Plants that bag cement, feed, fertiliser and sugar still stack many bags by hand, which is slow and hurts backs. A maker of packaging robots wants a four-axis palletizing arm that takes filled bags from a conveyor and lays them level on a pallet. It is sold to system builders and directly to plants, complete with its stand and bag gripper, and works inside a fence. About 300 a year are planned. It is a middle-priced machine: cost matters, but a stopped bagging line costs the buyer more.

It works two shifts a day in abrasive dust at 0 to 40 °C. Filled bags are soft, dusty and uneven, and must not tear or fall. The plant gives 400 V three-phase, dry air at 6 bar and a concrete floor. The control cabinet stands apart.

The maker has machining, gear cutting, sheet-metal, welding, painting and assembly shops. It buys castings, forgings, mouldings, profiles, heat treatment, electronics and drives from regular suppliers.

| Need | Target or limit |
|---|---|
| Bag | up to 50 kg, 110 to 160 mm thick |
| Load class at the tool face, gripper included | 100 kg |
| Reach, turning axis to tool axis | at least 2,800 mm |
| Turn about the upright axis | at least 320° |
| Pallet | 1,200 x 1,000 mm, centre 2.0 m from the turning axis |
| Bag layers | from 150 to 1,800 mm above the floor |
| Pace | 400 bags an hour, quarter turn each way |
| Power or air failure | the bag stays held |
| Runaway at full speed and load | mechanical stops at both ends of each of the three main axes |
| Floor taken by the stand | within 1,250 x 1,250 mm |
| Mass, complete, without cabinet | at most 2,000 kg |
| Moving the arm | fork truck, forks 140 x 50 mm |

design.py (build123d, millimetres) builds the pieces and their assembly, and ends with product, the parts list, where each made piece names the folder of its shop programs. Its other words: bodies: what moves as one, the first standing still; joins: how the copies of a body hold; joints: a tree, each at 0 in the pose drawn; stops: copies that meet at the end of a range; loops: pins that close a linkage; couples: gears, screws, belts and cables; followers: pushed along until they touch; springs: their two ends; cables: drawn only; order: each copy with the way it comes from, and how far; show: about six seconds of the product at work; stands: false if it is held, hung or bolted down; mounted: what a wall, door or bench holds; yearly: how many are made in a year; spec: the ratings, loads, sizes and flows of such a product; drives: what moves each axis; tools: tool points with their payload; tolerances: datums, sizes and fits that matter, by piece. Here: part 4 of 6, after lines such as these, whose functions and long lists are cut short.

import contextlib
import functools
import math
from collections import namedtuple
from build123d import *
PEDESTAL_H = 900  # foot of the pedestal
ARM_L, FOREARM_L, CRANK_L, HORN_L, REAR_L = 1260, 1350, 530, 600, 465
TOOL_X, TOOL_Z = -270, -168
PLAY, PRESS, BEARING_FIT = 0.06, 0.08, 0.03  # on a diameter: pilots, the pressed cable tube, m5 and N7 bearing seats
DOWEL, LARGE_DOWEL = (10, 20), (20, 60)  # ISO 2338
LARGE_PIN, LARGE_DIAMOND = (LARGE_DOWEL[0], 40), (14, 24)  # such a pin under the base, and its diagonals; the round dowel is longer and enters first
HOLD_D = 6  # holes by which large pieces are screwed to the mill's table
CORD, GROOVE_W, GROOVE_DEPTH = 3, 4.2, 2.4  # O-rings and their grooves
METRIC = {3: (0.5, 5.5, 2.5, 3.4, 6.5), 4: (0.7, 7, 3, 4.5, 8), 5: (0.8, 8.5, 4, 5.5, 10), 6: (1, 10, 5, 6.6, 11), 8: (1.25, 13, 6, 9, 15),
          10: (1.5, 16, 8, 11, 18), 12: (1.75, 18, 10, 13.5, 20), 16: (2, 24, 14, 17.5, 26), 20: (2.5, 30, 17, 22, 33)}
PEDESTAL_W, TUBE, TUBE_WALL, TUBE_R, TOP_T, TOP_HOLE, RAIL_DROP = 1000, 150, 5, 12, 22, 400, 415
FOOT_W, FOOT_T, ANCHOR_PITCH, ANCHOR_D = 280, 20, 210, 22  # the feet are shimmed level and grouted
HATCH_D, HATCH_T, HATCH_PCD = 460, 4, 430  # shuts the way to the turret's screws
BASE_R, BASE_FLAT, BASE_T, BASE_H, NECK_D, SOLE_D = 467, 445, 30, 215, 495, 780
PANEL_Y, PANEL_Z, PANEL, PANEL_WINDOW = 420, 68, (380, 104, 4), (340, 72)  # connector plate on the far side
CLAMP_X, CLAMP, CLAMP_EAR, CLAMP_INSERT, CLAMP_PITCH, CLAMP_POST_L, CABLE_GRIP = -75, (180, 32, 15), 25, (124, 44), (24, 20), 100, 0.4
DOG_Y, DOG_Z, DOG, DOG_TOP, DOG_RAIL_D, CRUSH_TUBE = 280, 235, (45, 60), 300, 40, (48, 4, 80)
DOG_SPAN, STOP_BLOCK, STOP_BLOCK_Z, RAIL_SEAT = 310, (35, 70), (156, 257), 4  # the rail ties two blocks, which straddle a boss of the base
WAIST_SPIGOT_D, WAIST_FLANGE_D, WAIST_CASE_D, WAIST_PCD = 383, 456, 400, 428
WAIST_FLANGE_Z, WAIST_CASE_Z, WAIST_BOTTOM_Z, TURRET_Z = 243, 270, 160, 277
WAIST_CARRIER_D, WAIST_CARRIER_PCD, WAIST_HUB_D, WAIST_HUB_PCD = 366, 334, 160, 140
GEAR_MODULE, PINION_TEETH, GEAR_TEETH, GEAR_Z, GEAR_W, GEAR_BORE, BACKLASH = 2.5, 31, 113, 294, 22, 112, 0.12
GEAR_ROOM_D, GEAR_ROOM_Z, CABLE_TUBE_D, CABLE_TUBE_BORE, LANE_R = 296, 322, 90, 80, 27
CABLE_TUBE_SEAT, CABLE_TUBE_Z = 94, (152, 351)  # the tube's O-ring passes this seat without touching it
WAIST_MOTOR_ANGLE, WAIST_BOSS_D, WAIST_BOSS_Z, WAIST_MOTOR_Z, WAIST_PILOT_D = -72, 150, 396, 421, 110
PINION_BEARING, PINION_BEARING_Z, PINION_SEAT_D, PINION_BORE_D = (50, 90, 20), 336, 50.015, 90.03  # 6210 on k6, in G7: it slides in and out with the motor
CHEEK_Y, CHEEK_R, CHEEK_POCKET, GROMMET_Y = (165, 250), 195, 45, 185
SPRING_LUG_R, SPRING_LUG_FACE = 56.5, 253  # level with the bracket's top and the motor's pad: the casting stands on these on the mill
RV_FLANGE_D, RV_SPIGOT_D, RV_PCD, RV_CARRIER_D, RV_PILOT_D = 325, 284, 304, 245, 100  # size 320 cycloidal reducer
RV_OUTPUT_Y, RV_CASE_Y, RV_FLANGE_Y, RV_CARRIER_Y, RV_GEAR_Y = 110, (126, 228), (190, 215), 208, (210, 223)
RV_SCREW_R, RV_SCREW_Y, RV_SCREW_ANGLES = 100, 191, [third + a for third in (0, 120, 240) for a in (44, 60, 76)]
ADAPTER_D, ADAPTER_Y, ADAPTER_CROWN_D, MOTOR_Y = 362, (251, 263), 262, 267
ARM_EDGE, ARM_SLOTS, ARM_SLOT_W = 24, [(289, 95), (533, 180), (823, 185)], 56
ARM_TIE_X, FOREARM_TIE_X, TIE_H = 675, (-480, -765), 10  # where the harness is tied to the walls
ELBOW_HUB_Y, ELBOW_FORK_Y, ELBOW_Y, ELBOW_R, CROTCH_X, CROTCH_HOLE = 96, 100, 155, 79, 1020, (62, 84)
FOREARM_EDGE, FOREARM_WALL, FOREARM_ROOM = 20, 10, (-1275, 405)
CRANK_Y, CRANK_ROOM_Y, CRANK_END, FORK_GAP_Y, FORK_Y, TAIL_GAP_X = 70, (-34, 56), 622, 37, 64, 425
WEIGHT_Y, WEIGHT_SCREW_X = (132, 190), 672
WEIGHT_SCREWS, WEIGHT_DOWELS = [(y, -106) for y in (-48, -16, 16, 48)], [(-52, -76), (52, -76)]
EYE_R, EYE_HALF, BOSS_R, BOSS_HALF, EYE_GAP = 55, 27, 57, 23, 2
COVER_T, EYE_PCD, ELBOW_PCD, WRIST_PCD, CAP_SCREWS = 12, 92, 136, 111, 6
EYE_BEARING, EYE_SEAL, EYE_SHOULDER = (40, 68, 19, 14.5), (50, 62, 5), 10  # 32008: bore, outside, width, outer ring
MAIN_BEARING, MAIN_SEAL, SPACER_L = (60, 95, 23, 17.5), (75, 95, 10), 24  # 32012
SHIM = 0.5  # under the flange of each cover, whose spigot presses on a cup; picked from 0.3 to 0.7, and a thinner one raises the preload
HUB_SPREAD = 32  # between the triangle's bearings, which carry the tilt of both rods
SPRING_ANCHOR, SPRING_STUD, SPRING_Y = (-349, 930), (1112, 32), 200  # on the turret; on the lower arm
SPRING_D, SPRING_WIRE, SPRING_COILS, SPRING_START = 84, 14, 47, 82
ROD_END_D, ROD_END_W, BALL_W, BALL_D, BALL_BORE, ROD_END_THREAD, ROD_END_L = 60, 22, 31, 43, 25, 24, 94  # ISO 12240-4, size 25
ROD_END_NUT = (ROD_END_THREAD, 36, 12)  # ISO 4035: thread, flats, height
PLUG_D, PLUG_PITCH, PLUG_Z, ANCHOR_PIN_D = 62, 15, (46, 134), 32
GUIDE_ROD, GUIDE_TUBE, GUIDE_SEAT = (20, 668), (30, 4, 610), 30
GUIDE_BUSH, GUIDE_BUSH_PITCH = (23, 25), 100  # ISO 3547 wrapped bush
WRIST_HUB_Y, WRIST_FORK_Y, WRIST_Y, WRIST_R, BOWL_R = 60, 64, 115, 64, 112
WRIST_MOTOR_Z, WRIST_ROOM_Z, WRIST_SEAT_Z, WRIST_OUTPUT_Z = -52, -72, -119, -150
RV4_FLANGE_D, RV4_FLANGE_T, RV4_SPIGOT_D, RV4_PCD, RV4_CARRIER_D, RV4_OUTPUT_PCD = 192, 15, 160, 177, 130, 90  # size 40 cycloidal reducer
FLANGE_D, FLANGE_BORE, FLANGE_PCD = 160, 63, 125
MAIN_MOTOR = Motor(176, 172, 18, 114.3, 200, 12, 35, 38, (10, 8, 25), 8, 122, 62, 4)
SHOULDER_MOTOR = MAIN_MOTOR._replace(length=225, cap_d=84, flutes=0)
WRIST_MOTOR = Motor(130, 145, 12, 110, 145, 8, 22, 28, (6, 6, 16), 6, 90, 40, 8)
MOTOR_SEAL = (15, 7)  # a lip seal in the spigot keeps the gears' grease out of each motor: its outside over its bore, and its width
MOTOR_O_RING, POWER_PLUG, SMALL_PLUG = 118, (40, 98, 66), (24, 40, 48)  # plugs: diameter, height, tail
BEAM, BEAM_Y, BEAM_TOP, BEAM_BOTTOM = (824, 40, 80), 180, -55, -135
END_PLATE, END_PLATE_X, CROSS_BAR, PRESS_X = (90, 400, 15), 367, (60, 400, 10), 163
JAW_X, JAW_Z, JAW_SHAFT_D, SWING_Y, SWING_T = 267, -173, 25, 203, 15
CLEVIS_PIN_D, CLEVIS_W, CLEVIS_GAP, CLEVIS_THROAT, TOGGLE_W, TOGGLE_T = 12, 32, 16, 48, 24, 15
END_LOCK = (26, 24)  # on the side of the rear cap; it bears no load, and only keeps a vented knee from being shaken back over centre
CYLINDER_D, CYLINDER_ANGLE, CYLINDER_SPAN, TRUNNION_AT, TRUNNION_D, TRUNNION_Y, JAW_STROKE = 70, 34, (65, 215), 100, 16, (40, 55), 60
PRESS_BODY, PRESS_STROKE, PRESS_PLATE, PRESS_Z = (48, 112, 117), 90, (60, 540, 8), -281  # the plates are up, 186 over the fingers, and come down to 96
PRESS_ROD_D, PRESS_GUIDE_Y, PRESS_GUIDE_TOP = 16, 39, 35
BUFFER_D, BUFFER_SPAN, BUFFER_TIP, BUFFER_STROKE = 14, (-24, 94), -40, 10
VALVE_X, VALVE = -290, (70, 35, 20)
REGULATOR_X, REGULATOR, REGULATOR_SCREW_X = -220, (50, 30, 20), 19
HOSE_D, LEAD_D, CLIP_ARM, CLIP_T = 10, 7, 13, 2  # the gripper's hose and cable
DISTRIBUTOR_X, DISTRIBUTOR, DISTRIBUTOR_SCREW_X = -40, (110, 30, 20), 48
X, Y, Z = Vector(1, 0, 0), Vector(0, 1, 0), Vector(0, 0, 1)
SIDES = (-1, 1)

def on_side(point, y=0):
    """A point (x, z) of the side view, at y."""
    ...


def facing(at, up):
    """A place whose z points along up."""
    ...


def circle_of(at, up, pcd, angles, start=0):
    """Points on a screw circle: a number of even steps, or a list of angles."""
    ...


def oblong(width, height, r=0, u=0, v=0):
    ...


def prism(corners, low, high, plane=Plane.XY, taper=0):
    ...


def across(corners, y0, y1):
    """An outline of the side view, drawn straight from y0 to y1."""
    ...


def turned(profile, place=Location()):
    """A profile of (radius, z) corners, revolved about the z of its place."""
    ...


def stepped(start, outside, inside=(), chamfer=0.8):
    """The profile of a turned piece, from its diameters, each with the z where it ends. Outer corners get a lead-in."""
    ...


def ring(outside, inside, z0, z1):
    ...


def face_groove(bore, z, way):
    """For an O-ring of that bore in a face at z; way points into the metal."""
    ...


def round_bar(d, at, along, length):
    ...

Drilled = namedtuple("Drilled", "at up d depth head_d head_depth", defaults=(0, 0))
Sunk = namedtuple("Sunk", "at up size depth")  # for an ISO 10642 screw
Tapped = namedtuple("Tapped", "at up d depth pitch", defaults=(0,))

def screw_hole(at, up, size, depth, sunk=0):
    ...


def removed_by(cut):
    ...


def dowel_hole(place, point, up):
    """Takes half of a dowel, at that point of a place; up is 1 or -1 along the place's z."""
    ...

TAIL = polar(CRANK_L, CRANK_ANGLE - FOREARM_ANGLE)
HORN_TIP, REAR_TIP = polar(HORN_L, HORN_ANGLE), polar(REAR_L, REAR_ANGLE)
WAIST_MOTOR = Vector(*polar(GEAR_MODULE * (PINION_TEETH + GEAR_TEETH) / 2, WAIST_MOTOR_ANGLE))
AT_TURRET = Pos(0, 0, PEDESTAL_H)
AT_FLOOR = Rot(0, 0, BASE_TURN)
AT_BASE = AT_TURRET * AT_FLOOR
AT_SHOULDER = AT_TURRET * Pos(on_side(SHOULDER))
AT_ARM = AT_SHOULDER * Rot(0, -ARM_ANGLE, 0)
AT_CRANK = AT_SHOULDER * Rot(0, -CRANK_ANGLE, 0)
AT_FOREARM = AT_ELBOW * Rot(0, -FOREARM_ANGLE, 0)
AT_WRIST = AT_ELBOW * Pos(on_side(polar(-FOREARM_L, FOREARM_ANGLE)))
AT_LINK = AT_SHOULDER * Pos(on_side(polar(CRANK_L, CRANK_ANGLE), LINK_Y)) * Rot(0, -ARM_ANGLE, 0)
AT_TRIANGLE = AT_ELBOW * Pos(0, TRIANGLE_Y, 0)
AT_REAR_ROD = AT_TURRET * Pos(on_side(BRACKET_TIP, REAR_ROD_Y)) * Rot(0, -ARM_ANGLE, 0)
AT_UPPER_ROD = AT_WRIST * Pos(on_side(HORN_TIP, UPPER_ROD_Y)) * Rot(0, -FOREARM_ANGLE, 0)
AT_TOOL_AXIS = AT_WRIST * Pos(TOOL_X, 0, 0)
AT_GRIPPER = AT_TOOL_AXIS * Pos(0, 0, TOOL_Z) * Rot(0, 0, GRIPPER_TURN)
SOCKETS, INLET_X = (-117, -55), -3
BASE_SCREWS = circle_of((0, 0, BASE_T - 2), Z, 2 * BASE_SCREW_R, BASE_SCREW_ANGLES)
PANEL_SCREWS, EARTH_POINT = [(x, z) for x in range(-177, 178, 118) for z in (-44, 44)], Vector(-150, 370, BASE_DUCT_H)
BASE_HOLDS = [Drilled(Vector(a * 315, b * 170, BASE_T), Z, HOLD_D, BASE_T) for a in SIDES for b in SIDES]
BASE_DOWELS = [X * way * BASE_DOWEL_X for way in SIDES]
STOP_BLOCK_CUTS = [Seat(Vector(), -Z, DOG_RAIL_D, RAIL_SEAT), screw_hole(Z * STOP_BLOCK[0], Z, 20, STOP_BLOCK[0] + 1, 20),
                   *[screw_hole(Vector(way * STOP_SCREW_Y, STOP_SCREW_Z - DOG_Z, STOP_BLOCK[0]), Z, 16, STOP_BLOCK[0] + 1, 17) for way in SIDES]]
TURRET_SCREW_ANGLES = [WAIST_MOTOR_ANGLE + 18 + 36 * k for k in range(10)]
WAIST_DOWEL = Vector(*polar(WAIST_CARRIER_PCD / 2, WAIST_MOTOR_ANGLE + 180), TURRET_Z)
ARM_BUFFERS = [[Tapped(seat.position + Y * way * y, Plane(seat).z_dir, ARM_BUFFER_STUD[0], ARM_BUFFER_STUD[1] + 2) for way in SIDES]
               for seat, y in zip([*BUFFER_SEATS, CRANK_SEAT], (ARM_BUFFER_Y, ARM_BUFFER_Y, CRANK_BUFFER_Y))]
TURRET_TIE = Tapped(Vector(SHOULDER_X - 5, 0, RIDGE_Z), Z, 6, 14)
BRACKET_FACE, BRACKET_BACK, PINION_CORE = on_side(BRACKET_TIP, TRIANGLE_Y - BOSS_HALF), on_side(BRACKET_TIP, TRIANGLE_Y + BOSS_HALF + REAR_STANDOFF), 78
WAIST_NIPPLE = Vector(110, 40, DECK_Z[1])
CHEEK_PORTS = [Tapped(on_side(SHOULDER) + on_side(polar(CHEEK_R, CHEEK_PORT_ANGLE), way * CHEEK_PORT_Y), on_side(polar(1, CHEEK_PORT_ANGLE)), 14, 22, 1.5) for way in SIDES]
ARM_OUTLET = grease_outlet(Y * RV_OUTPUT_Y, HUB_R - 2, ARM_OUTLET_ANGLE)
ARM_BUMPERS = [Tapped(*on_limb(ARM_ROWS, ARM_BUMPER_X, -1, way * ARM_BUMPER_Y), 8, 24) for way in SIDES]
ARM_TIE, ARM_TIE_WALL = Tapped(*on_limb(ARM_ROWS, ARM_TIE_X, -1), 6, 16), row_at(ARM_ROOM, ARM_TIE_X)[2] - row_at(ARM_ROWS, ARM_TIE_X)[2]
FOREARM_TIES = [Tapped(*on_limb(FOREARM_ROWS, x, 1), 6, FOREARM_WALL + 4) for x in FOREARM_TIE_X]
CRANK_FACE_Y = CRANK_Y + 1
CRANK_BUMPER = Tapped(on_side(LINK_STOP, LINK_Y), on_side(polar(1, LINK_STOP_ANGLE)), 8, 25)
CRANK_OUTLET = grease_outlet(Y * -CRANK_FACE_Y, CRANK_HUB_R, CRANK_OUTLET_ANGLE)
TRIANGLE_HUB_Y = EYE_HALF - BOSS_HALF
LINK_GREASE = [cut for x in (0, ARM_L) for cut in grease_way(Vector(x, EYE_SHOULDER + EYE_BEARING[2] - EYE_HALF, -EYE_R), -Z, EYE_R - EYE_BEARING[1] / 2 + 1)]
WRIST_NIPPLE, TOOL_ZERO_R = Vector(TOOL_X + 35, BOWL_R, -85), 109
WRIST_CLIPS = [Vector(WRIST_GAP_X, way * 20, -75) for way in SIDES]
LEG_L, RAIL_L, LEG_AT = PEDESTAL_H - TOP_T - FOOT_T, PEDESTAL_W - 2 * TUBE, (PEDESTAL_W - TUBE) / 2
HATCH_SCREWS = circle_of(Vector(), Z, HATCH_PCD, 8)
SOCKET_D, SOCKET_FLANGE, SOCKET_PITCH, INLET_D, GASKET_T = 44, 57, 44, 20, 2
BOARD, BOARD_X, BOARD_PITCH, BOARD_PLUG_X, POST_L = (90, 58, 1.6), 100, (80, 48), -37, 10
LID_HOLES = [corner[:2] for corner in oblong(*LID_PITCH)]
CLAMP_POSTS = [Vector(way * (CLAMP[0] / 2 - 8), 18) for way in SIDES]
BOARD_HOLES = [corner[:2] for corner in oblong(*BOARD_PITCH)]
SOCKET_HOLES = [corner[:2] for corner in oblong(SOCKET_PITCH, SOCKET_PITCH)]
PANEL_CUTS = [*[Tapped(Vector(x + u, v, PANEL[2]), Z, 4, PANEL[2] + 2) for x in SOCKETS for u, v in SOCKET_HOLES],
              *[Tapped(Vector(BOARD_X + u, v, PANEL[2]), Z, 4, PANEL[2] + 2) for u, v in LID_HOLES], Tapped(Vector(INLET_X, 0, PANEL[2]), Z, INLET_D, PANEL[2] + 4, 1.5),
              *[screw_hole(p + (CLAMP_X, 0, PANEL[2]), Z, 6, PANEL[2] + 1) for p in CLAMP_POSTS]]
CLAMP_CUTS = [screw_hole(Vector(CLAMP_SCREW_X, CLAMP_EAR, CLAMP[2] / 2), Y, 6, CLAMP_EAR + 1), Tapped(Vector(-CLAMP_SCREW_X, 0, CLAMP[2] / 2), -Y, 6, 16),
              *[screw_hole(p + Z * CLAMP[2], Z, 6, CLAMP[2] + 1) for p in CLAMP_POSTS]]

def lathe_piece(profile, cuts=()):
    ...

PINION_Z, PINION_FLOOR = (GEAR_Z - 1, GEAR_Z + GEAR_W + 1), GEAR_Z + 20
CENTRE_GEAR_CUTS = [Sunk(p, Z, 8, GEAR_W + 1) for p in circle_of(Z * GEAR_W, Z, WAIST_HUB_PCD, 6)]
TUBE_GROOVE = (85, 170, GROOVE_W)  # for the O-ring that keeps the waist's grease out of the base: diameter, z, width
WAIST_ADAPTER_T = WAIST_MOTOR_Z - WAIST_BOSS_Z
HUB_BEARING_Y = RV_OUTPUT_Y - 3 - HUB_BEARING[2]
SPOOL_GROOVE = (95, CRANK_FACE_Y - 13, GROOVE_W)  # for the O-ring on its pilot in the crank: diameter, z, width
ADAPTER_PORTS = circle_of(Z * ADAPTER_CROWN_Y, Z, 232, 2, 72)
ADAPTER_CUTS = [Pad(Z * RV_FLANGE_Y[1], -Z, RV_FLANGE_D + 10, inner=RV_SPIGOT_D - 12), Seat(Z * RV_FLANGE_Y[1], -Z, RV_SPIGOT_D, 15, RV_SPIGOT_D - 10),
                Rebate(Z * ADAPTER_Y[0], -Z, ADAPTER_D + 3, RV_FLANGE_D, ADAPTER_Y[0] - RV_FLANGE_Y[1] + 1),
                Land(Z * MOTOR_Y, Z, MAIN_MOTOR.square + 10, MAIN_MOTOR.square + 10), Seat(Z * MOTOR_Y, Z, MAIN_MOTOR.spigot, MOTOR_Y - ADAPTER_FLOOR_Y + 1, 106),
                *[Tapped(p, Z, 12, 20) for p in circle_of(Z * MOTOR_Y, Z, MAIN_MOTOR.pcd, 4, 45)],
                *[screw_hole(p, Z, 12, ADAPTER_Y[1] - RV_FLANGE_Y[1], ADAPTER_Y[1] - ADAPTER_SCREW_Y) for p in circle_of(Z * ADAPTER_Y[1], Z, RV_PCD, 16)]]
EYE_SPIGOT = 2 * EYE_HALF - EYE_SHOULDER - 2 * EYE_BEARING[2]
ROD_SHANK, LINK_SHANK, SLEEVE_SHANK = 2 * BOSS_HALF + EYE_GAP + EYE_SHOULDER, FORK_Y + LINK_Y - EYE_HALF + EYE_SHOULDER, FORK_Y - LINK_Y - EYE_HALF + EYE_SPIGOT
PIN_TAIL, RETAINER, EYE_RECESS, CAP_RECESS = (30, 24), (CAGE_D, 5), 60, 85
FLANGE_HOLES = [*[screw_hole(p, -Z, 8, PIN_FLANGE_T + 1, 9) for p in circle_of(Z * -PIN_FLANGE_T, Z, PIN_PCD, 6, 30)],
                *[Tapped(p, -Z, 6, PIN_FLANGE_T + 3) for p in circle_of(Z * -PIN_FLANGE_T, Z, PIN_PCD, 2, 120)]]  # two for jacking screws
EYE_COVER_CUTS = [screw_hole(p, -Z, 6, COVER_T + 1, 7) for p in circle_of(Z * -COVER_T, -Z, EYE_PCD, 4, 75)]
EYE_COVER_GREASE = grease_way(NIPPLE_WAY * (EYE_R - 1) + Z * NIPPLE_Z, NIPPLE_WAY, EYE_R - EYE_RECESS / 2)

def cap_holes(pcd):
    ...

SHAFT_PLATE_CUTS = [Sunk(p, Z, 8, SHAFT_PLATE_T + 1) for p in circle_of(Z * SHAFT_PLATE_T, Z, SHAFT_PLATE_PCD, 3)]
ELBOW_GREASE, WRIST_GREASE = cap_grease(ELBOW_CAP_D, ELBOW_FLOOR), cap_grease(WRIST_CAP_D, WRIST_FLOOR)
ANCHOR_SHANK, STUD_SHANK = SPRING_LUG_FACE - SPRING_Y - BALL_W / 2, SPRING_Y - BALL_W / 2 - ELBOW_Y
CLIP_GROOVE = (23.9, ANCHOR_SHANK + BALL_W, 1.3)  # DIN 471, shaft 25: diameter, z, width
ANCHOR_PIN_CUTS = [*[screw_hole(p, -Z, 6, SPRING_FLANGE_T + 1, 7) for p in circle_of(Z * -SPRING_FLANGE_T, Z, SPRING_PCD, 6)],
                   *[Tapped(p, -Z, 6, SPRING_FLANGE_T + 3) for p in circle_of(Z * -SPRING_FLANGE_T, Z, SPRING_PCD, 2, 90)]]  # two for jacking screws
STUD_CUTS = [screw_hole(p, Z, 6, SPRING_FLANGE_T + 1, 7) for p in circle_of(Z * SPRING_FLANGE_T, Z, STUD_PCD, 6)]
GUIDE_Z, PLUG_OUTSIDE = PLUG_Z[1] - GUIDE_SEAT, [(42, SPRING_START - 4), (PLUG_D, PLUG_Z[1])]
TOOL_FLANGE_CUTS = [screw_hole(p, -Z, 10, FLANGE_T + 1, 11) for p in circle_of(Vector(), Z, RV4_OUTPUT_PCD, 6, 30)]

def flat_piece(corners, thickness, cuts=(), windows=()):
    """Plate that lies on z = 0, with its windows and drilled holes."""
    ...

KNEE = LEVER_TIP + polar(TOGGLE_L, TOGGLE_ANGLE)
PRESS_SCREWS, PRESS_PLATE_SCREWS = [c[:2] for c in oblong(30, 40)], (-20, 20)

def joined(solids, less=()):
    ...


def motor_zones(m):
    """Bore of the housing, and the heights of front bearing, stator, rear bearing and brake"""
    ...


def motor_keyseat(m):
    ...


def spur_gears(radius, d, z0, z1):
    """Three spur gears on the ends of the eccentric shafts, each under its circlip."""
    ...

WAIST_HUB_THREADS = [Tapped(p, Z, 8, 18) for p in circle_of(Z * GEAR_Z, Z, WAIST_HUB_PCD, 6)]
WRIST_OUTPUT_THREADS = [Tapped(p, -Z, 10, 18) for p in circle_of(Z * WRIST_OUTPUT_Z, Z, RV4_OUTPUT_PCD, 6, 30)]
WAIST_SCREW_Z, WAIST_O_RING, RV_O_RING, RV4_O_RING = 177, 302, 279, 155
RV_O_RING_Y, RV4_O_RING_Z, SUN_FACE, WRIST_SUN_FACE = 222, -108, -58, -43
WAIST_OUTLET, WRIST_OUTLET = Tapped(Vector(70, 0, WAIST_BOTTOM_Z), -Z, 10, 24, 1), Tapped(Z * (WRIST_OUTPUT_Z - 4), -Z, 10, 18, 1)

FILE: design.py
def make_waist_carrier():
    d = WAIST_CARRIER_D - PLAY
    profile = stepped(WAIST_BOTTOM_Z, [(d, 204.9), (d - 9, 240.1), (d, TURRET_Z)], [(CABLE_TUBE_D, 185), (WAIST_HUB_D + 8, 200), (WAIST_HUB_D, TURRET_Z)])
    holes = [screw_hole(p, -Z, 16, 120, WAIST_SCREW_Z - WAIST_BOTTOM_Z) for p in circle_of(Z * WAIST_BOTTOM_Z, Z, WAIST_CARRIER_PCD, TURRET_SCREW_ANGLES)]
    return joined([lathe_piece(profile, [*holes, WAIST_OUTLET, dowel_hole(Location(), WAIST_DOWEL, 1)])], [face_groove(WAIST_O_RING, TURRET_Z, -1)])


def make_waist_input():
    return lathe_piece(stepped(185.1, [(WAIST_HUB_D + 7, 199.9), (WAIST_HUB_D - PLAY, GEAR_Z), (GEAR_BORE - PLAY, GEAR_Z + 8)], [(CABLE_TUBE_D + 6, GEAR_Z + 8)]), WAIST_HUB_THREADS)


def make_shoulder_case():
    d = RV_SPIGOT_D - PLAY
    profile = stepped(RV_CASE_Y[0], [(d, RV_FLANGE_Y[0]), (RV_FLANGE_D, RV_FLANGE_Y[1]), (d, RV_CASE_Y[1])], [(RV_CARRIER_D, 145), (RV_CARRIER_D - 12, 185), (RV_CARRIER_D, RV_CASE_Y[1])])
    holes = [screw_hole(p, Z, 12, 26) for p in circle_of(Z * RV_FLANGE_Y[1], Z, RV_PCD, 16)]
    return joined([lathe_piece(profile, holes)], [ring(d + 1, RV_O_RING, RV_O_RING_Y - GROOVE_W / 2, RV_O_RING_Y + GROOVE_W / 2)])


def make_shoulder_carrier():
    d = RV_CARRIER_D - PLAY
    profile = stepped(RV_OUTPUT_Y - 5, [(RV_PILOT_D - PLAY, RV_OUTPUT_Y), (d, 144.9), (d - 13, 185.1), (d, RV_CARRIER_Y)], [(40, RV_CARRIER_Y)])
    holes = [screw_hole(p, Z, 16, 100, RV_CARRIER_Y - RV_SCREW_Y) for p in circle_of(Z * RV_CARRIER_Y, Z, 2 * RV_SCREW_R, RV_SCREW_ANGLES)]
    return joined([lathe_piece(profile, [*holes, dowel_hole(Location(), (RV_SCREW_R, 0, RV_OUTPUT_Y), -1)]), *spur_gears(63, 96, *RV_GEAR_Y)],
                  [face_groove(MOTOR_O_RING, RV_OUTPUT_Y, 1)])


def make_wrist_case():
    d = RV4_SPIGOT_D - PLAY
    profile = stepped(WRIST_OUTPUT_Z + 4, [(d - 4, WRIST_SEAT_Z - RV4_FLANGE_T), (RV4_FLANGE_D, WRIST_SEAT_Z), (d, -95)], [(RV4_CARRIER_D, -134), (RV4_CARRIER_D - 8, -112), (RV4_CARRIER_D, -95)])
    holes = [screw_hole(p, Z, 8, RV4_FLANGE_T) for p in circle_of(Z * WRIST_SEAT_Z, Z, RV4_PCD, 8, 22.5)]
    return joined([lathe_piece(profile, holes)], [ring(d + 1, RV4_O_RING, RV4_O_RING_Z - GROOVE_W / 2, RV4_O_RING_Z + GROOVE_W / 2)])


def make_wrist_carrier():
    d = RV4_CARRIER_D - PLAY
    profile = stepped(WRIST_OUTPUT_Z - 4, [(FLANGE_BORE - PLAY, WRIST_OUTPUT_Z), (d, -134.1), (d - 9, -111.9), (d, -97)], [(0, -135), (24, -97)])
    return joined([lathe_piece(profile, [*WRIST_OUTPUT_THREADS, WRIST_OUTLET]), *spur_gears(36, 42, -95, -87)])


# ================================================================ bought: balance springs and their rod ends
SPRING_SPAN = (AT_ARM * Pos(on_side(SPRING_STUD))).position - (AT_TURRET * Pos(on_side(SPRING_ANCHOR))).position
SPRING_L, PLUG_L = SPRING_SPAN.length - 2 * SPRING_START, PLUG_Z[1] - SPRING_START


def make_balance_spring():
    """Close-wound; its coils are drawn as rings and its ends at the plugs' thread"""
    pitch, r, wire = SPRING_L / SPRING_COILS, SPRING_D / 2, SPRING_WIRE
    with BuildPart() as spring:
        with BuildSketch(Plane.XZ):
            with BuildLine():
                for k in range(SPRING_COILS):
                    ThreePointArc((r - 0.4 * wire, k * pitch), (r, (k + 0.5) * pitch), (r - 0.4 * wire, (k + 1) * pitch))
                end = [(r - 0.4 * wire, 0), (PLUG_D / 2, 0), (PLUG_D / 2, PLUG_L + 25), (r - wire, PLUG_L + 25)]
                Polyline(*end, *[(u, SPRING_L - z) for u, z in end[::-1]])
            make_face()
        revolve(axis=Axis.Z)
    return spring.part


def make_rod_end():
    with BuildPart() as end:
        add([turned(stepped(-ROD_END_W / 2, [(ROD_END_D, ROD_END_W / 2)], chamfer=3), facing(Vector(), Y)), ring(20, 0, 0, 40), ring(ROD_END_THREAD, 0, 32, ROD_END_L)])
        Sphere(BALL_D / 2 + 0.03, rotation=(90, 0, 0), mode=Mode.SUBTRACT)
    return end.part


def make_rod_end_ball():
    with BuildPart() as ball:
        Sphere(BALL_D / 2)
        Box(BALL_D + 2, BALL_D + 2, BALL_W, mode=Mode.INTERSECT)
        Cylinder(BALL_BORE / 2, BALL_W, mode=Mode.SUBTRACT)
    return ball.part


# ================================================================ bought: pneumatics
JAW_PORTS, JAW_PORT_WAYS = [Vector(z, 0, CYLINDER_D / 2 + 10) for z in (CYLINDER_SPAN[1] - 12, CYLINDER_SPAN[0] + 12)], (-X, Y)
PRESS_PORTS = [Vector(-PRESS_BODY[0] / 2 - 18, 0, z) for z in (-78, -102)]
PRESS_BODY_THREADS = [Tapped(Vector(x, y, 0), Z, 8, 14) for x, y in PRESS_SCREWS]
PRESS_SLIDE_THREADS = [Tapped(Vector(0, y, PRESS_Z - BEAM_TOP), -Z, 8, 14) for y in PRESS_PLATE_SCREWS]
VALVE_SCREW_X, VALVE_PORTS = 29, [Vector(x + u, 52, VALVE[2] / 2) for x in (-13, 13) for u in (-6, 6)]
REGULATOR_PORTS = [Vector(0, way * REGULATOR[1], REGULATOR[2] / 2) for way in SIDES]
VALVE_SUPPLY, DISTRIBUTOR_PORTS = [Vector(x, -38, VALVE[2] / 2) for x in (-6, 6)], [Vector(x, 0, DISTRIBUTOR[2] + 8) for x in range(-35, 36, 14)]


def make_jaw_cylinder():
    """Along x, from the clevis pin of the rod drawn in; with trunnions, end lock, and speed valves that are low enough to pass under the raised forearm."""
    (front, rear), along = CYLINDER_SPAN, facing(Vector(), X)
    barrel = turned(stepped(front, [(CYLINDER_D + 2, TRUNNION_AT + 14), (CYLINDER_D - 2, rear - 24), (CYLINDER_D + 2, rear)]), along)
    trunnions = turned(stepped(-TRUNNION_Y[1], [(TRUNNION_D - PLAY, 0.3 - TRUNNION_Y[0]), (24, TRUNNION_Y[0] - 0.3), (TRUNNION_D - PLAY, TRUNNION_Y[1])]), facing(X * TRUNNION_AT, Y))
    valves = [solid for p, way in zip(JAW_PORTS, JAW_PORT_WAYS) for solid in (turned(stepped(-12, [(15, 8), (5, 11), (10, 15)]), Pos(p)), round_bar(12, p, way, 18))]
    lock = turned(stepped(0, [(END_LOCK[0], CYLINDER_D / 2 + END_LOCK[1])]), facing(X * (rear - 15), Y))
    return joined([barrel, trunnions, lock, *valves], [along * ring(20 + PLAY, 0, front, front + 50), along * ring(63, 0, front + 50, front + 70 + JAW_STROKE)])


def make_jaw_cylinder_rod():
    along, piston, half = facing(Vector(), X), CYLINDER_SPAN[0] + 50 + JAW_STROKE, TOGGLE_W / 2
    clevis = across([(-half, -half, 8), (CLEVIS_THROAT + half, -half), (CLEVIS_THROAT + half, half), (-half, half, 8)], -CLEVIS_W / 2, CLEVIS_W / 2)
    return joined([along * ring(20, 0, CLEVIS_THROAT, piston), along * ring(63 - PLAY, 0, piston, piston + 20), clevis],
                  [across(oblong(2 * CLEVIS_THROAT, TOGGLE_W), -CLEVIS_GAP / 2, CLEVIS_GAP / 2), round_bar(CLEVIS_PIN_D, Y * -CLEVIS_W / 2, Y, CLEVIS_W)])


def make_clevis_pin(grip):
    d, half = CLEVIS_PIN_D - PLAY, grip / 2
    return lathe_piece(stepped(-half - 3, [(18, -half), (d, half + 0.1), (9, half + 1.25), (d, half + 4)], chamfer=0.2))


def make_e_clip():
    return joined([ring(18.5, 9, 0, 1.1)], [prism(oblong(12, 7.6, u=6), 0, 2)])


def make_press_cylinder():
    """A guided cylinder that hangs from z = 0."""
    height = PRESS_BODY[2]
    return joined([flat_piece(oblong(*PRESS_BODY[:2], 3), -height, PRESS_BODY_THREADS), *[round_bar(12, p, X, 20) for p in PRESS_PORTS]],
                  [ring(PRESS_ROD_D + PLAY, 0, -height, -100), ring(32, 0, 8 - height, 18 + PRESS_STROKE - height),
                   *[round_bar(PRESS_ROD_D + PLAY, Y * way * PRESS_GUIDE_Y, -Z, height) for way in SIDES]])


def make_press_slide():
    """With lengthened rods; the piston is at the top of its stroke."""
    foot, top = PRESS_Z - BEAM_TOP, 18 + PRESS_STROKE - PRESS_BODY[2]
    return joined([prism(oblong(44, 110, 3), foot, foot + 14), ring(PRESS_ROD_D, 0, foot + 14, top), ring(32 - PLAY, 0, top - 10, top),
                   *[round_bar(PRESS_ROD_D, (0, way * PRESS_GUIDE_Y, foot), Z, PRESS_GUIDE_TOP - foot) for way in SIDES]], [removed_by(cut) for cut in PRESS_SLIDE_THREADS])


def make_valve():
    """It lies on z = 0 with its coil toward +x, twin inlets and silencers toward -y and twin outlets toward +y."""
    length, width, height = VALVE
    middle = Z * (height / 2)
    return joined([prism(oblong(length, width, 2), 0, height), prism(oblong(54, 29, 3, length / 2 + 26), 0.5, height - 0.5), *[round_bar(14, p, Y, 24) for p in VALVE_SUPPLY],
                   *[round_bar(12, middle + X * way * 21, -Y, 30) for way in SIDES], *[round_bar(11, p, -Y, 38) for p in VALVE_PORTS]],
                  [round_bar(8, VALVE_SUPPLY[0], Y, 14), *[round_bar(METRIC[4][3], X * way * VALVE_SCREW_X, Z, height) for way in SIDES]])


def make_distributor():
    return joined([prism(oblong(*DISTRIBUTOR[:2], 4), 0, DISTRIBUTOR[2]), *[round_bar(10, p, -Z, 10) for p in DISTRIBUTOR_PORTS]],
                  [round_bar(METRIC[4][3], X * way * DISTRIBUTOR_SCREW_X, Z, DISTRIBUTOR[2]) for way in SIDES])


def make_shock_absorber():
    nose, top = BUFFER_SPAN
    return lathe_piece(stepped(nose, [(BUFFER_D, top)], [(4 + PLAY, nose + 14), (10, nose + 20 + BUFFER_STROKE), (0, top)], 0.5))


def make_shock_plunger():
    nose = BUFFER_SPAN[0]
    return lathe_piece(stepped(BUFFER_TIP, [(10, nose - BUFFER_STROKE), (4, nose + 14), (10 - PLAY, nose + 20)], chamfer=0.5))


def make_regulator():
    """It lies on z = 0, with its inlet toward -y."""
    length, width, height = REGULATOR
    return joined([prism(oblong(length, width, 3), 0, height), turned(stepped(height - 2, [(24, height + 12), (20, height + 24)])), round_bar(14, REGULATOR_PORTS[0], Y, 2 * width)],
                  [round_bar(METRIC[4][3], X * way * REGULATOR_SCREW_X, Z, height) for way in SIDES])


# ================================================================ assembly: where each copy stands, on which body, and how it gets there
# Screws go in with thread locker. Those of the waist's stop and the reducers are of class 12.9, the latter with sealant under their heads; covers and caps are bedded in sealant.
PLACES, BODIES, JOINS, BENCHES = {}, {}, [], [[]]
FLIP, DOWEL_PAIR = Rot(180, 0, 0), ("Dowel", "Diamond pin")


def point_in(place, point=(0, 0, 0)):
    return [round(v, 4) + 0 for v in (place * Pos(Vector(point))).position]


def way_in(place, way=Z):
    return [round(v, 7) + 0 for v in (place * Pos(Vector(way))).position - place.position]


def stand(name, body, *places):
    """Enters copies of a piece, and gives their names."""
    there = PLACES.setdefault(name, [])
    copies = [f"{name}-{len(there) + k + 1}" for k in range(len(places))]
    there += places
    BODIES.setdefault(body, []).extend(copies)
    return copies


def bring(copies, way, travel, **more):
    BENCHES[-1].append({"put": copies, **({"from": list(way), "travel": travel, **more} if BENCHES[-1] else {})})
    return copies


def fit(name, body, *places, way=Z, travel=60):
    """One step of the assembly; the copies come from that way of their own axes."""
    return bring(stand(name, body, *places), way_in(places[0], way), travel)


def join(kind, copies, others):
    JOINS.extend([a, b, kind] for a in copies for b in others)
    return copies


@contextlib.contextmanager
def aside(name, way, travel, **more):
    """What is fitted in here is built on a bench of its own, and then brought as one."""
    BENCHES.append([])
    yield
    steps = BENCHES.pop()
    bring([f"@{name}"], way, travel, **more)
    BENCHES[-1].insert(-1, {"group": name, "steps": steps})


def screws(body, place, size, length, seats, up=Z, kind="Screw", clear=20):
    return fit(f"{kind} M{size}x{length}", body, *[place * facing(seat, up) for seat in seats], travel=length + clear)


def screws_in(body, place, cuts, size, length, kind="Screw"):
    """A screw in each clearance hole of that size."""
    holes = [cut for cut in cuts if (isinstance(cut, Sunk) and cut.size == size) or (isinstance(cut, Drilled) and cut.d == METRIC[size][3])]
    screws(body, place, size, length, [hole.at if isinstance(hole, Sunk) else hole.at - hole.up * hole.head_depth for hole in holes], holes[0].up, kind)


def retain(body, place, length=20):
    fit("Retaining plate", body, place)
    screws(body, place, 8, length, [Z * RETAINER[1]], kind="Red screw")


def bearing(kind, place, shaft, housing, way=Z):
    inner, outer = stand(f"Inner ring {kind}", shaft, place), stand(f"Outer ring {kind}", housing, place)
    bring(inner + outer, way_in(place, way), 90)
    return inner, outer


def screw_in(name, body, place, *holes, travel=40):
    return fit(name, body, *[place * facing(hole.at, hole.up) for hole in holes], travel=travel)


def dowel_in(body, place, point, holder, way=Z):
    x, y, z = point
    join("press", fit("Diamond pin", body, place * Plane((x, y, z - DOWEL[1] / 2), (x, y, 0), Z).location, way=way), holder)


def tie_inside(place, hole, wall):
    """The place of a tie on the inside of a limb's wall."""
    return place * facing(hole.at - hole.up * (wall + 1), -hole.up)


def key_in(body, place, seat, key):
    return fit("Key {}x{}x{}".format(*key), body, place * facing(seat.at - seat.up * seat.depth, seat.up) * Rot(0, 0, seat.turn), travel=20)


def servo(name, m, body, rotor, place, spin):
    """A motor as it is bought, with its key and O-ring; spin is the place of its rotor."""
    _, front, _, rear, _ = motor_zones(m)
    parts = [copy for part in ("housing", "stator", "brake", "encoder") for copy in stand(f"{name} motor {part}", body, place)]
    parts += stand(f"{name} motor bearing", body, place * Pos(0, 0, front[0]), place * Pos(0, 0, rear[0])) + stand(f"{name} motor rotor", rotor, spin)
    parts += stand(f"{name} motor seal", body, place * Pos(0, 0, MOTOR_SEAL[1] - 4) * FLIP)
    bring(parts, way_in(place), 100)
    key_in(rotor, spin, motor_keyseat(m), m.key)
    fit(f"O-ring {MOTOR_O_RING}", body, place * Pos(0, 0, GROOVE_DEPTH / 2), way=-Z)


def servo_screws(m, body, place, length):
    screws(body, place, m.screw, length, circle_of(Z * m.flange, Z, m.pcd, 4, 45))


def fit_pedestal():
    quarters = [AT_FLOOR * Rot(0, 0, 90 * k) for k in range(4)]
    feet = fit("Pedestal foot", "base", *[q * Pos(LEG_AT, LEG_AT) for q in quarters])
    legs = fit("Pedestal leg", "base", *[q * Pos(LEG_AT, LEG_AT, FOOT_T) for q in quarters])
    for foot, leg in zip(feet, legs):
        join("weld", [foot], [leg])
    for drop in (RAIL_DROP, TOP_T):
        rails = [fit("Pedestal rail", "base", q * facing((LEG_AT, -RAIL_L / 2, PEDESTAL_H - drop - TUBE / 2), Y), way=X, travel=TUBE + 20)[0] for q in quarters]
        for k, rail in enumerate(rails):
            join("weld", [rail], [legs[k - 1], legs[k]])
    top = join("weld", fit("Pedestal top", "base", AT_BASE * Pos(0, 0, -TOP_T)), legs + rails)
    for name, p, depth in zip(("Large dowel", "Large diamond pin"), BASE_DOWELS, (TOP_T, LARGE_PIN[1] / 2)):
        join("press", fit(name, "base", AT_BASE * Pos(p - Z * depth)), top)


# ---------------------------------------------------------------- waist
AT_PANEL = AT_BASE * facing((0, PANEL_Y + 0.85 * GASKET_T, PANEL_Z), Y)
AT_LID = AT_PANEL * Pos(BOARD_X, 0, PANEL[2] + 0.85 * GASKET_T)
AT_BOARD = AT_LID * Pos(0, 0, -POST_L) * FLIP
AT_EARTH = AT_BASE * Plane(EARTH_POINT, -Y, -Z).location
AT_CLAMP = AT_PANEL * Pos(CLAMP_X, 0, -CLAMP_POST_L - CLAMP[2])
AT_DOG = AT_BASE * Pos(0, DOG_Y, DOG_Z)
AT_WAIST_ADAPTER = AT_TURRET * Pos(WAIST_MOTOR + Z * WAIST_BOSS_Z)
AT_WAIST_MOTOR = AT_WAIST_ADAPTER * Pos(0, 0, WAIST_ADAPTER_T) * Rot(0, 0, -90)


def fit_waist_stop():
    ends = [AT_DOG * Plane(X * way * (DOG_SPAN / 2), Y * way, X * way).location for way in SIDES]
    with aside("waist stop", way_in(AT_DOG, Y), 120):
        rail = fit("Stop rail", "base", AT_DOG * facing(Vector(), X))
        fit("Stop dog", "stop dog", ends[1] * Pos(0, 0, -CRUSH_TUBE[2] - DOG[0]), travel=DOG_SPAN / 2)
        for end in ends:
            join("glue", fit("Crush tube", "base", end * Pos(0, 0, -CRUSH_TUBE[2]), travel=100), rail)  # a spot of weak retaining compound
            fit("Stop block", "base", end)
            screws_in("base", end, STOP_BLOCK_CUTS, 20, 40)
    for end in ends:
        screws_in("base", end, STOP_BLOCK_CUTS, 16, 50)


def fit_waist():
    gear = AT_TURRET * Rot(0, 0, WAIST_MOTOR_ANGLE)
    pinion = gear * Pos(WAIST_MOTOR.length, 0)
    with aside("waist", Z, 100):
        base = fit("Base", "base", AT_BASE)
        join("press", fit(f"Blanking plug {HOLD_D}", "base", *[AT_BASE * Pos(hole.at) for hole in BASE_HOLDS], travel=BASE_H), base)
        fit("Earth terminal", "base", AT_EARTH, travel=BASE_H)
        screws("base", AT_EARTH, 6, 10, [Z * 2], clear=BASE_H)
        fit_waist_stop()
        bring(stand("Waist reducer case", "base", AT_BASE) + stand("Waist reducer carrier", "turret", AT_TURRET) + stand("Waist reducer input", "centre gear", gear), Z, 80)
        screws("base", AT_BASE, 12, 50, circle_of(Z * WAIST_FLANGE_Z, Z, WAIST_PCD, 16))
        screw_in("Outlet plug", "turret", AT_TURRET, WAIST_OUTLET, travel=BASE_H)
        dowel_in("turret", AT_TURRET, WAIST_DOWEL, ["Waist reducer carrier-1"])
        fit("Centre gear", "centre gear", gear * Pos(0, 0, GEAR_Z))
        screws_in("centre gear", gear * Pos(0, 0, GEAR_Z), CENTRE_GEAR_CUTS, 8, 35, "Sunk screw")
        fit(f"O-ring {WAIST_O_RING}", "turret", AT_TURRET * Pos(0, 0, TURRET_Z - GROOVE_DEPTH / 2))
        turret = fit("Turret", "turret", AT_TURRET)
        screws("turret", AT_TURRET, 16, 130, circle_of(Z * WAIST_SCREW_Z, Z, WAIST_CARRIER_PCD, TURRET_SCREW_ANGLES), -Z)
        with aside("cable tube", Z, 220):
            tube = join("press", fit("Cable tube", "turret", AT_TURRET), turret)
            fit(f"O-ring {TUBE_GROOVE[0]}", "turret", AT_TURRET * Pos(0, 0, TUBE_GROOVE[1] + GROOVE_W / 2), way=-Z)
            join("press", fit("Tube bush", "turret", AT_TURRET * Pos(0, 0, CABLE_TUBE_Z[0]), way=-Z), tube)
        join("press", fit("Tube grommet", "turret", AT_TURRET * Pos(0, 0, CABLE_TUBE_Z[1])), tube)
    for way in SIDES:  # in under the turret, and then down
        anchors = stand("Zinc screw M16x45", "base", *[AT_BASE * Pos(seat) for seat in BASE_SCREWS if way * seat.X > 0])
        BENCHES[-1].append({"put": anchors, "path": [[0, 0, BASE_H], [way * BASE_R, 0, 0]]})
    fit("Pedestal hatch", "base", AT_BASE * Pos(0, 0, -TOP_T - HATCH_T), way=-Z, travel=PEDESTAL_H)
    screws("base", AT_BASE * Pos(0, 0, -TOP_T - HATCH_T), 6, 12, HATCH_SCREWS, -Z, clear=PEDESTAL_H)
    fit_pin("Rear pin", "turret", AT_TURRET * facing(BRACKET_FACE, Y), travel=150)
    for way in SIDES:
        join("press", fit("Cheek grommet", "turret", AT_TURRET * Pos(0, way * GROMMET_Y), way=Y * way, travel=120), turret)
    for pair in ARM_BUFFERS:
        screw_in("Arm buffer", "turret", AT_TURRET, *pair, travel=120)
    for port in CHEEK_PORTS:
        screw_in("Cheek plug", "turret", AT_TURRET, port)
    screw_in("Harness tie", "turret", AT_TURRET, TURRET_TIE)
    fit("Grease nipple", "turret", AT_TURRET * Pos(WAIST_NIPPLE))
    fit("Waist adapter", "turret", AT_WAIST_ADAPTER)
    with aside("waist motor", Z, 150):
        servo("Waist", MAIN_MOTOR, "turret", "waist rotor", AT_WAIST_MOTOR, pinion * Pos(0, 0, WAIST_MOTOR_Z))
        with aside("waist pinion", -Z, 50):
            shaft = fit("Waist pinion", "waist rotor", pinion)
            inner, _ = bearing(6210, pinion * Pos(0, 0, PINION_BEARING_Z), "waist rotor", "turret")
        retain("waist rotor", pinion * Pos(0, 0, PINION_FLOOR) * FLIP, 90)
    join("press", inner, shaft)
    servo_screws(MAIN_MOTOR, "turret", AT_WAIST_MOTOR, 65)

def fit_connector_plate():
    fit("Plate gasket", "base", AT_BASE * facing((0, PANEL_Y, PANEL_Z), Y))
    with aside("connector plate", way_in(AT_PANEL), 160):
        fit("Connector plate", "base", AT_PANEL)
        for name, x in zip(("Power socket", "Signal socket"), SOCKETS):
            fit(name, "base", AT_PANEL * Pos(x, 0, PANEL[2]))
        screws("base", AT_PANEL, 4, 8, [(x + u, v, PANEL[2] + 4) for x in SOCKETS for u, v in SOCKET_HOLES])
        fit("Air inlet", "base", AT_PANEL * Pos(INLET_X, 0, PANEL[2]))
        fit("Clamp post", "base", *[AT_CLAMP * Pos(p + Z * CLAMP[2]) for p in CLAMP_POSTS], way=-Z)
        screws_in("base", AT_PANEL, PANEL_CUTS, 6, 12)
        with aside("harness clamp", way_in(AT_PANEL, -Z), 40):
            bars = AT_CLAMP, AT_CLAMP * Rot(0, 0, 180)
            fit("Clamp insert", "base", AT_CLAMP)
            for bar in bars:
                fit("Harness clamp", "base", bar, way=Y)
            for bar in bars:
                screws_in("base", bar, CLAMP_CUTS[:1], 6, 35)
        screws("base", AT_CLAMP, 6, 25, CLAMP_POSTS, -Z)
    screws("base", AT_PANEL, 6, 16, [(u, v, PANEL[2]) for u, v in PANEL_SCREWS])
    fit("Lid gasket", "base", AT_PANEL * Pos(BOARD_X, 0, PANEL[2]))
    with aside("battery lid", way_in(AT_PANEL), 60):
        fit("Battery lid", "base", AT_LID)
        fit("Board post", "base", *[AT_BOARD * Pos(u, v, -POST_L) for u, v in BOARD_HOLES])
        fit("Battery board", "base", AT_BOARD)
        screws("base", AT_BOARD, 3, 6, [(u, v, BOARD[2]) for u, v in BOARD_HOLES])
    screws("base", AT_LID, 4, 12, [(u, v, PANEL[2]) for u, v in LID_HOLES])


# ---------------------------------------------------------------- shoulder
def shoulder_motor_at(way):
    return AT_SHOULDER * facing(Y * way * MOTOR_Y, Y * way) * Rot(0, 0, 90 * way)


def fit_shoulder_drive(way, joint, body, link, screw_length):
    cheek, output, motor = AT_SHOULDER * facing(Vector(), Y * way), link * facing(Vector(), Y * way), shoulder_motor_at(way)
    with aside(f"{joint} reducer", Y * way, 160):
        bring(stand("Shoulder reducer case", "turret", cheek) + stand("Shoulder reducer carrier", body, output), Y * way, 160)
        fit(f"O-ring {MOTOR_O_RING}", body, output * Pos(0, 0, RV_OUTPUT_Y + GROOVE_DEPTH / 2), way=-Z)
    screws(body, output, 16, screw_length, circle_of(Z * RV_SCREW_Y, Z, 2 * RV_SCREW_R, RV_SCREW_ANGLES))
    fit(f"O-ring {RV_O_RING}", "turret", cheek * Pos(0, 0, RV_O_RING_Y))
    fit("Shoulder adapter", "turret", cheek)
    screws_in("turret", cheek, ADAPTER_CUTS, 12, 80, "Red screw")
    for name, port in zip(("Grease nipple", "Outlet plug"), ADAPTER_PORTS):  # this plug only lets the air out at the first filling
        fit(name, "turret", cheek * Pos(port))
    with aside(f"{joint} motor", Y * way, 80):
        servo("Shoulder", SHOULDER_MOTOR, "turret", f"{joint} rotor", motor, motor)
        fit("Shoulder reducer input", f"{joint} rotor", motor, way=-Z)
        screws(f"{joint} rotor", motor, 8, 35, [Z * SUN_FACE], -Z)
    servo_screws(SHOULDER_MOTOR, "turret", motor, 35)


AT_ARM_TIE, AT_FOREARM_TIES = tie_inside(AT_ARM, ARM_TIE, ARM_TIE_WALL), [tie_inside(AT_FOREARM, hole, FOREARM_WALL) for hole in FOREARM_TIES]


def fit_arms():
    spool = AT_CRANK * facing(Vector(), -Y)
    with aside("lower arm and crank", Z, 520):
        arm = fit("Lower arm", "lower arm", AT_ARM)
        join("press", fit("Harness grommet", "lower arm", AT_ARM * facing((CROTCH_X, 0, CROTCH_HOLE[0]), X), travel=360), arm)
        through_slot = [way_in(AT_ARM, move) for move in (ARM_TIE.up * -40, X * (ARM_SLOTS[-1][0] - ARM_TIE_X), Z * 200)]
        BENCHES[-1].append({"put": stand("Harness tie", "lower arm", AT_ARM_TIE), "path": through_slot})
        screw_in("Hub plug", "lower arm", AT_ARM, ARM_OUTLET[0])
        for hole in ARM_BUMPERS:
            screw_in("Bumper", "lower arm", AT_ARM, hole)
        dowel_in("lower arm", AT_ARM * facing(Vector(), Y), (RV_SCREW_R, 0, RV_OUTPUT_Y), arm)
        crank = bring(stand("Crank", "crank", AT_CRANK), way_in(AT_ARM, -Z), 400)
        dowel_in("crank", spool, (RV_SCREW_R, 0, CRANK_FACE_Y), crank)
        screw_in("Bumper", "crank", AT_CRANK, CRANK_BUMPER)
        screw_in("Hub plug", "crank", AT_CRANK, CRANK_OUTLET[0], travel=160)
        with aside("spool", -Y, 60):
            shaft = fit("Crank spool", "crank", spool)
            fit(f"O-ring {SPOOL_GROOVE[0]}", "crank", spool * Pos(0, 0, SPOOL_GROOVE[1] + GROOVE_W / 2), way=-Z)
            inner, _ = bearing(61848, spool * Pos(0, 0, HUB_BEARING_Y), "crank", "lower arm", -Z)
            dowel_in("crank", spool, (RV_SCREW_R, 0, RV_OUTPUT_Y), shaft)
        upper_rings = fit_drive_link()
    join("press", inner, shaft)
    fit_shoulder_drive(1, "shoulder", "lower arm", AT_ARM, 100)
    fit_shoulder_drive(-1, "crank", "crank", AT_CRANK, 140)
    with aside("forearm", way_in(AT_FOREARM), 300):
        forearm = fit("Forearm", "forearm", AT_FOREARM)
        for trim, way in zip(("Edge trim", "Outlet trim"), SIDES):
            join("press", forearm, fit(trim, "forearm", AT_FOREARM, way=Z * way, travel=100))
        for tie in AT_FOREARM_TIES:
            fit("Harness tie", "forearm", tie, travel=170)
    fit_main_pivot("Elbow", "lower arm", arm, AT_ARM * Pos(ARM_L, 0), ELBOW_HUB_Y, ELBOW_Y, ELBOW_PCD, "Main shim", ELBOW_GREASE[0])
    pin_drive_link("forearm", AT_FOREARM * Pos(on_side(TAIL)), upper_rings)


# ---------------------------------------------------------------- elbow, wrist, link and rods
def seal_in(name, body, place, width, way=Z, travel=60):
    """A lip seal that stands on that place, with its lip pointing to -z."""
    return fit(name, body, place * Pos(0, 0, width) * FLIP, way=-way, travel=travel)


def fit_main_pivot(name, body, fork, centre, hub, face, pcd, shim, nipple):
    """A shaft that is clamped in the forearm and runs in the prongs of a fork."""
    shaft = fit(f"{name} shaft", "forearm", centre * facing(Vector(), Y), travel=2 * face + 20)
    for way in SIDES:
        outward, cap = centre * facing(Y * way * hub, Y * way), centre * facing(Y * way * (face + SHIM), Y * -way)
        end = outward * Pos(0, 0, SPACER_L + MAIN_BEARING[2])
        if way < 0:
            fit("Seal spacer", "forearm", outward, travel=130)
        join("press", seal_in("Main seal", body, outward * Pos(0, 0, 10), MAIN_SEAL[2], travel=160), fork)
        inner, outer = bearing(32012, end * FLIP, "forearm", body, -Z)
        join("press", inner, shaft)
        join("press", outer, fork)
        if way < 0:
            fit("Shaft plate", "forearm", end)
            screws_in("forearm", end, SHAFT_PLATE_CUTS, 8, 20, "Sunk screw")
        fit(shim, body, cap, way=-Z)
        if (name, way) == ("Elbow", 1):
            with aside("elbow ring", Y, 90):
                join("press", fit("Elbow ring", body, cap), seal_in("Eye seal", body, cap * Pos(0, 0, -8), EYE_SEAL[2]))
        else:
            fit(f"{name} cap", body, cap, way=-Z)
        screws_in(body, cap, cap_holes(pcd), 6, 25, "Red sunk screw")
        screw_in("Flush nipple", body, cap, nipple, travel=15)


def fit_eye(body, link, eye, pin_body, spread=0):
    """The seal, the two bearings and the shim of an eye, whose z points toward its cover. Gives the inner rings."""
    floor, top, rings = EYE_SHOULDER - EYE_HALF, EYE_HALF - EYE_SPIGOT + spread, []
    join("press", seal_in("Eye seal", body, eye * Pos(0, 0, 1 - EYE_HALF), EYE_SEAL[2], -Z), link)
    for place, way in ((eye * Pos(0, 0, floor), Z), (eye * Pos(0, 0, top) * FLIP, -Z)):
        if spread and rings:
            fit("Hub spacer", pin_body, eye * Pos(0, 0, floor + EYE_BEARING[2]), travel=80)
        inner, outer = bearing(32008, place, pin_body, body, way)
        join("press", outer, link)
        rings += inner
    fit("Eye shim", body, cover_of(eye * Pos(0, 0, spread)), way=-Z)
    return rings


def cover_of(eye):
    return eye * Pos(0, 0, EYE_HALF + SHIM) * FLIP


def close_eye(body, eye, pin_body):
    retain(pin_body, eye * Pos(0, 0, EYE_HALF - EYE_SPIGOT))
    fit("Eye cover", body, cover_of(eye), way=-Z)
    screws_in(body, cover_of(eye), EYE_COVER_CUTS, 6, 16, "Red screw")
    screw_in("Flush nipple", body, cover_of(eye), EYE_COVER_GREASE[0], travel=15)


def fit_pin(name, body, place, rings=(), travel=110):
    join("press", fit(name, body, place, way=-Z, travel=travel), rings)
    screws_in(body, place, FLANGE_HOLES, 8, 20, "Red screw")


def pin_drive_link(body, fork, rings):
    fit_pin("Link sleeve", body, fork * facing(Y * FORK_Y, -Y))
    fit_pin("Link pin", body, fork * facing(Y * -FORK_Y, Y), rings)


def fit_drive_link():
    """Pins the link to the crank, and gives the inner rings of its upper eye."""
    rings = {}
    with aside("drive link", way_in(AT_LINK, X), 220):
        link = fit("Drive link", "drive link", AT_LINK)
        screw_in("Flush nipple", "drive link", AT_LINK, *LINK_GREASE[::2])
        for x, body in ((0, "crank"), (ARM_L, "forearm")):
            eye = AT_LINK * facing(X * x, Y)
            rings[body] = fit_eye("drive link", link, eye, body)
            with aside(f"eye ring at the {body}", Y, 20):
                join("press", fit("Eye ring", "drive link", cover_of(eye)), seal_in("Eye seal", "drive link", cover_of(eye) * Pos(0, 0, -9), EYE_SEAL[2]))
            screws_in("drive link", cover_of(eye), EYE_COVER_CUTS, 6, 16, "Red screw")
    pin_drive_link("crank", AT_CRANK * Pos(CRANK_L, 0), rings["crank"])
    return rings["forearm"]


def fit_counterweight():
    for name, (y, z) in zip(DOWEL_PAIR, WEIGHT_DOWELS):
        join("press", fit(name, "crank", AT_CRANK * facing((CRANK_END - 10, y, z), X)), ["Crank-1"])
    fit("Counterweight", "crank", AT_CRANK, way=X, travel=200)
    screws("crank", AT_CRANK, 16, 80, [(WEIGHT_SCREW_X, y, z) for y, z in WEIGHT_SCREWS], X)


AT_WRIST_MOTOR = AT_TOOL_AXIS * Pos(0, 0, WRIST_MOTOR_Z) * Rot(0, 0, -90)
AT_WRIST_CLIPS = {d: AT_WRIST * Plane(at, Y * -way, X).location for d, at, way in zip((LEAD_D, HOSE_D), WRIST_CLIPS, SIDES)}


def fit_wrist():
    with aside("wrist", -X, 200):
        wrist = fit("Wrist body", "wrist", AT_WRIST)
        with aside("wrist reducer", -Z, 50):
            bring(stand("Wrist reducer case", "wrist", AT_TOOL_AXIS) + stand("Wrist reducer carrier", "gripper", AT_GRIPPER * Pos(0, 0, -TOOL_Z)), -Z, 50)
            fit(f"O-ring {RV4_O_RING}", "wrist", AT_TOOL_AXIS * Pos(0, 0, RV4_O_RING_Z))
        screws("wrist", AT_TOOL_AXIS, 8, 30, circle_of(Z * (WRIST_SEAT_Z - RV4_FLANGE_T), Z, RV4_PCD, 8, 22.5), -Z)
        fit("Tool flange", "gripper", AT_GRIPPER, way=-Z)
        screws_in("gripper", AT_GRIPPER, TOOL_FLANGE_CUTS, 10, 20)
        with aside("wrist motor", Z, 450):
            servo("Wrist", WRIST_MOTOR, "wrist", "tool rotor", AT_WRIST_MOTOR, AT_WRIST_MOTOR)
            fit("Wrist reducer input", "tool rotor", AT_WRIST_MOTOR, way=-Z)
            screws("tool rotor", AT_WRIST_MOTOR, 6, 25, [Z * WRIST_SUN_FACE], -Z)
        servo_screws(WRIST_MOTOR, "wrist", AT_WRIST_MOTOR, 20)
        fit("Grease nipple", "wrist", AT_WRIST * facing(WRIST_NIPPLE, Y))
        screw_in("Outlet plug", "gripper", AT_GRIPPER * Pos(0, 0, -TOOL_Z), WRIST_OUTLET)
        for d, clip in AT_WRIST_CLIPS.items():
            fit(f"Clip {d}", "wrist", clip, travel=30)
            screws("wrist", clip, 4, 8, [Z * CLIP_T])
    fit_main_pivot("Wrist", "wrist", wrist, AT_WRIST * Rot(0, -90, 0), WRIST_HUB_Y, WRIST_Y, WRIST_PCD, "Wrist shim", WRIST_GREASE[0])


def fit_rod(name, place, eyes, way):
    """A levelling rod with its bearings. Each eye has its x, the way to its cover and the body of its pin."""
    body, eyes = name.lower(), [(place * facing(X * x, Y * side), pin_body) for x, side, pin_body in eyes]
    with aside(body, way, 200):
        rod = fit(name, body, place)
        return [(eye, pin_body, fit_eye(body, rod, eye, pin_body)) for eye, pin_body in eyes]


def fit_levelling_linkage():
    hub = AT_TRIANGLE * facing(Y * TRIANGLE_HUB_Y, Y)
    with aside("triangle", Y, 70):
        join("press", fit_eye("triangle", fit("Triangle", "triangle", AT_TRIANGLE), hub, "forearm", HUB_SPREAD), ["Elbow shaft-1"])
        fit_pin("Rear pin", "triangle", AT_TRIANGLE * facing(on_side(REAR_TIP, -BOSS_HALF), Y), travel=150)
    close_eye("triangle", hub * Pos(0, 0, HUB_SPREAD), "forearm")
    for k, (eye, body, rings) in enumerate(fit_rod("Rear rod", AT_REAR_ROD, [(0, 1, "turret"), (ARM_L, 1, "triangle")], Y), 1):
        join("press", [f"Rear pin-{k}"], rings)
        close_eye("rear rod", eye, body)
    for eye, body, rings in fit_rod("Upper rod", AT_UPPER_ROD, [(0, 1, "wrist"), (FOREARM_L, -1, "triangle")], Z):
        fit_pin("Rod pin", body, facing(point_in(eye, Z * (EYE_SHOULDER - EYE_HALF - ROD_SHANK)), way_in(eye)), rings)
        close_eye("upper rod", eye, body)


# ---------------------------------------------------------------- balance springs
SIDE_NAMES = dict(zip(SIDES, ("near", "far")))


def spring_ends(way):
    foot = facing(point_in(AT_TURRET, on_side(SPRING_ANCHOR, way * SPRING_Y)), SPRING_SPAN.normalized())
    return foot, foot * Pos(0, 0, SPRING_SPAN.length) * FLIP


def fit_spring_end(body, place, plug, guide, held_by, pin_body):
    seat = place * Pos(0, 0, GUIDE_Z)
    plug, guide = fit(plug, body, place), fit(guide, body, seat)
    join(held_by, plug, guide)
    with aside(f"{body} rod end", way_in(place, -Z), 50):
        bring(stand("Rod end", body, place) + stand("Rod end ball", pin_body, place * facing(Vector(), Y)), Z, 50)
        fit("Rod end nut", body, place * Pos(0, 0, PLUG_Z[0] - ROD_END_NUT[2]), travel=70)
    return seat, guide


def fit_spring(way):
    name, (foot, head) = f"{SIDE_NAMES[way]} spring", spring_ends(way)
    stud = AT_ARM * facing(on_side(SPRING_STUD, way * ELBOW_Y), Y * way)
    anchor = AT_TURRET * facing(on_side(SPRING_ANCHOR, way * SPRING_LUG_FACE), Y * -way)
    fit("Spring stud", "lower arm", stud)
    screws_in("lower arm", stud, STUD_CUTS, 6, 16, "Red screw")
    with aside(name, Y * way, 60, turn={"at": point_in(head), "axis": [0, 1, 0], "angle": 15}):
        fit_spring_end(f"{name} foot", foot, "Foot plug", "Guide rod", "glue", "turret")  # with retaining compound
        fit("Balance spring", f"{name} foot", foot * Pos(0, 0, SPRING_START), travel=720)
        with aside(f"{name} head", way_in(foot), 720):
            seat, tube = fit_spring_end(f"{name} head", head, "Spring plug", "Guide tube", "weld", "lower arm")
            for depth in (GUIDE_BUSH_PITCH, 0):
                join("press", fit("Guide bush", f"{name} head", seat * Pos(0, 0, GUIDE_TUBE[2] - GUIDE_BUSH[1] - depth), travel=depth + 40), tube)
    retain("lower arm", stud * Pos(0, 0, STUD_SHANK + BALL_W))
    fit("Anchor pin", "turret", anchor, way=-Z, travel=90)
    screws_in("turret", anchor, ANCHOR_PIN_CUTS, 6, 16, "Red screw")
    fit("Circlip", "turret", anchor * Pos(0, 0, CLIP_GROOVE[1] + 0.05), travel=15)


# ---------------------------------------------------------------- gripper
HALVES = {"right": AT_GRIPPER, "left": AT_GRIPPER * Rot(0, 0, 180)}
AT_JAW, AT_PRESS = Pos(JAW_X, 0, JAW_Z), Pos(PRESS_X, 0, BEAM_TOP)
AT_CYLINDER = Pos(KNEE.X, 0, KNEE.Y) * Rot(0, -CYLINDER_ANGLE, 0)
AT_DISTRIBUTOR = AT_GRIPPER * facing((DISTRIBUTOR_X, BEAM[1] / 2 - BEAM_Y, BEAM_TOP - BEAM[2] / 4), Y)
BUFFER_WAYS = dict(zip(HALVES, (1, -1)))
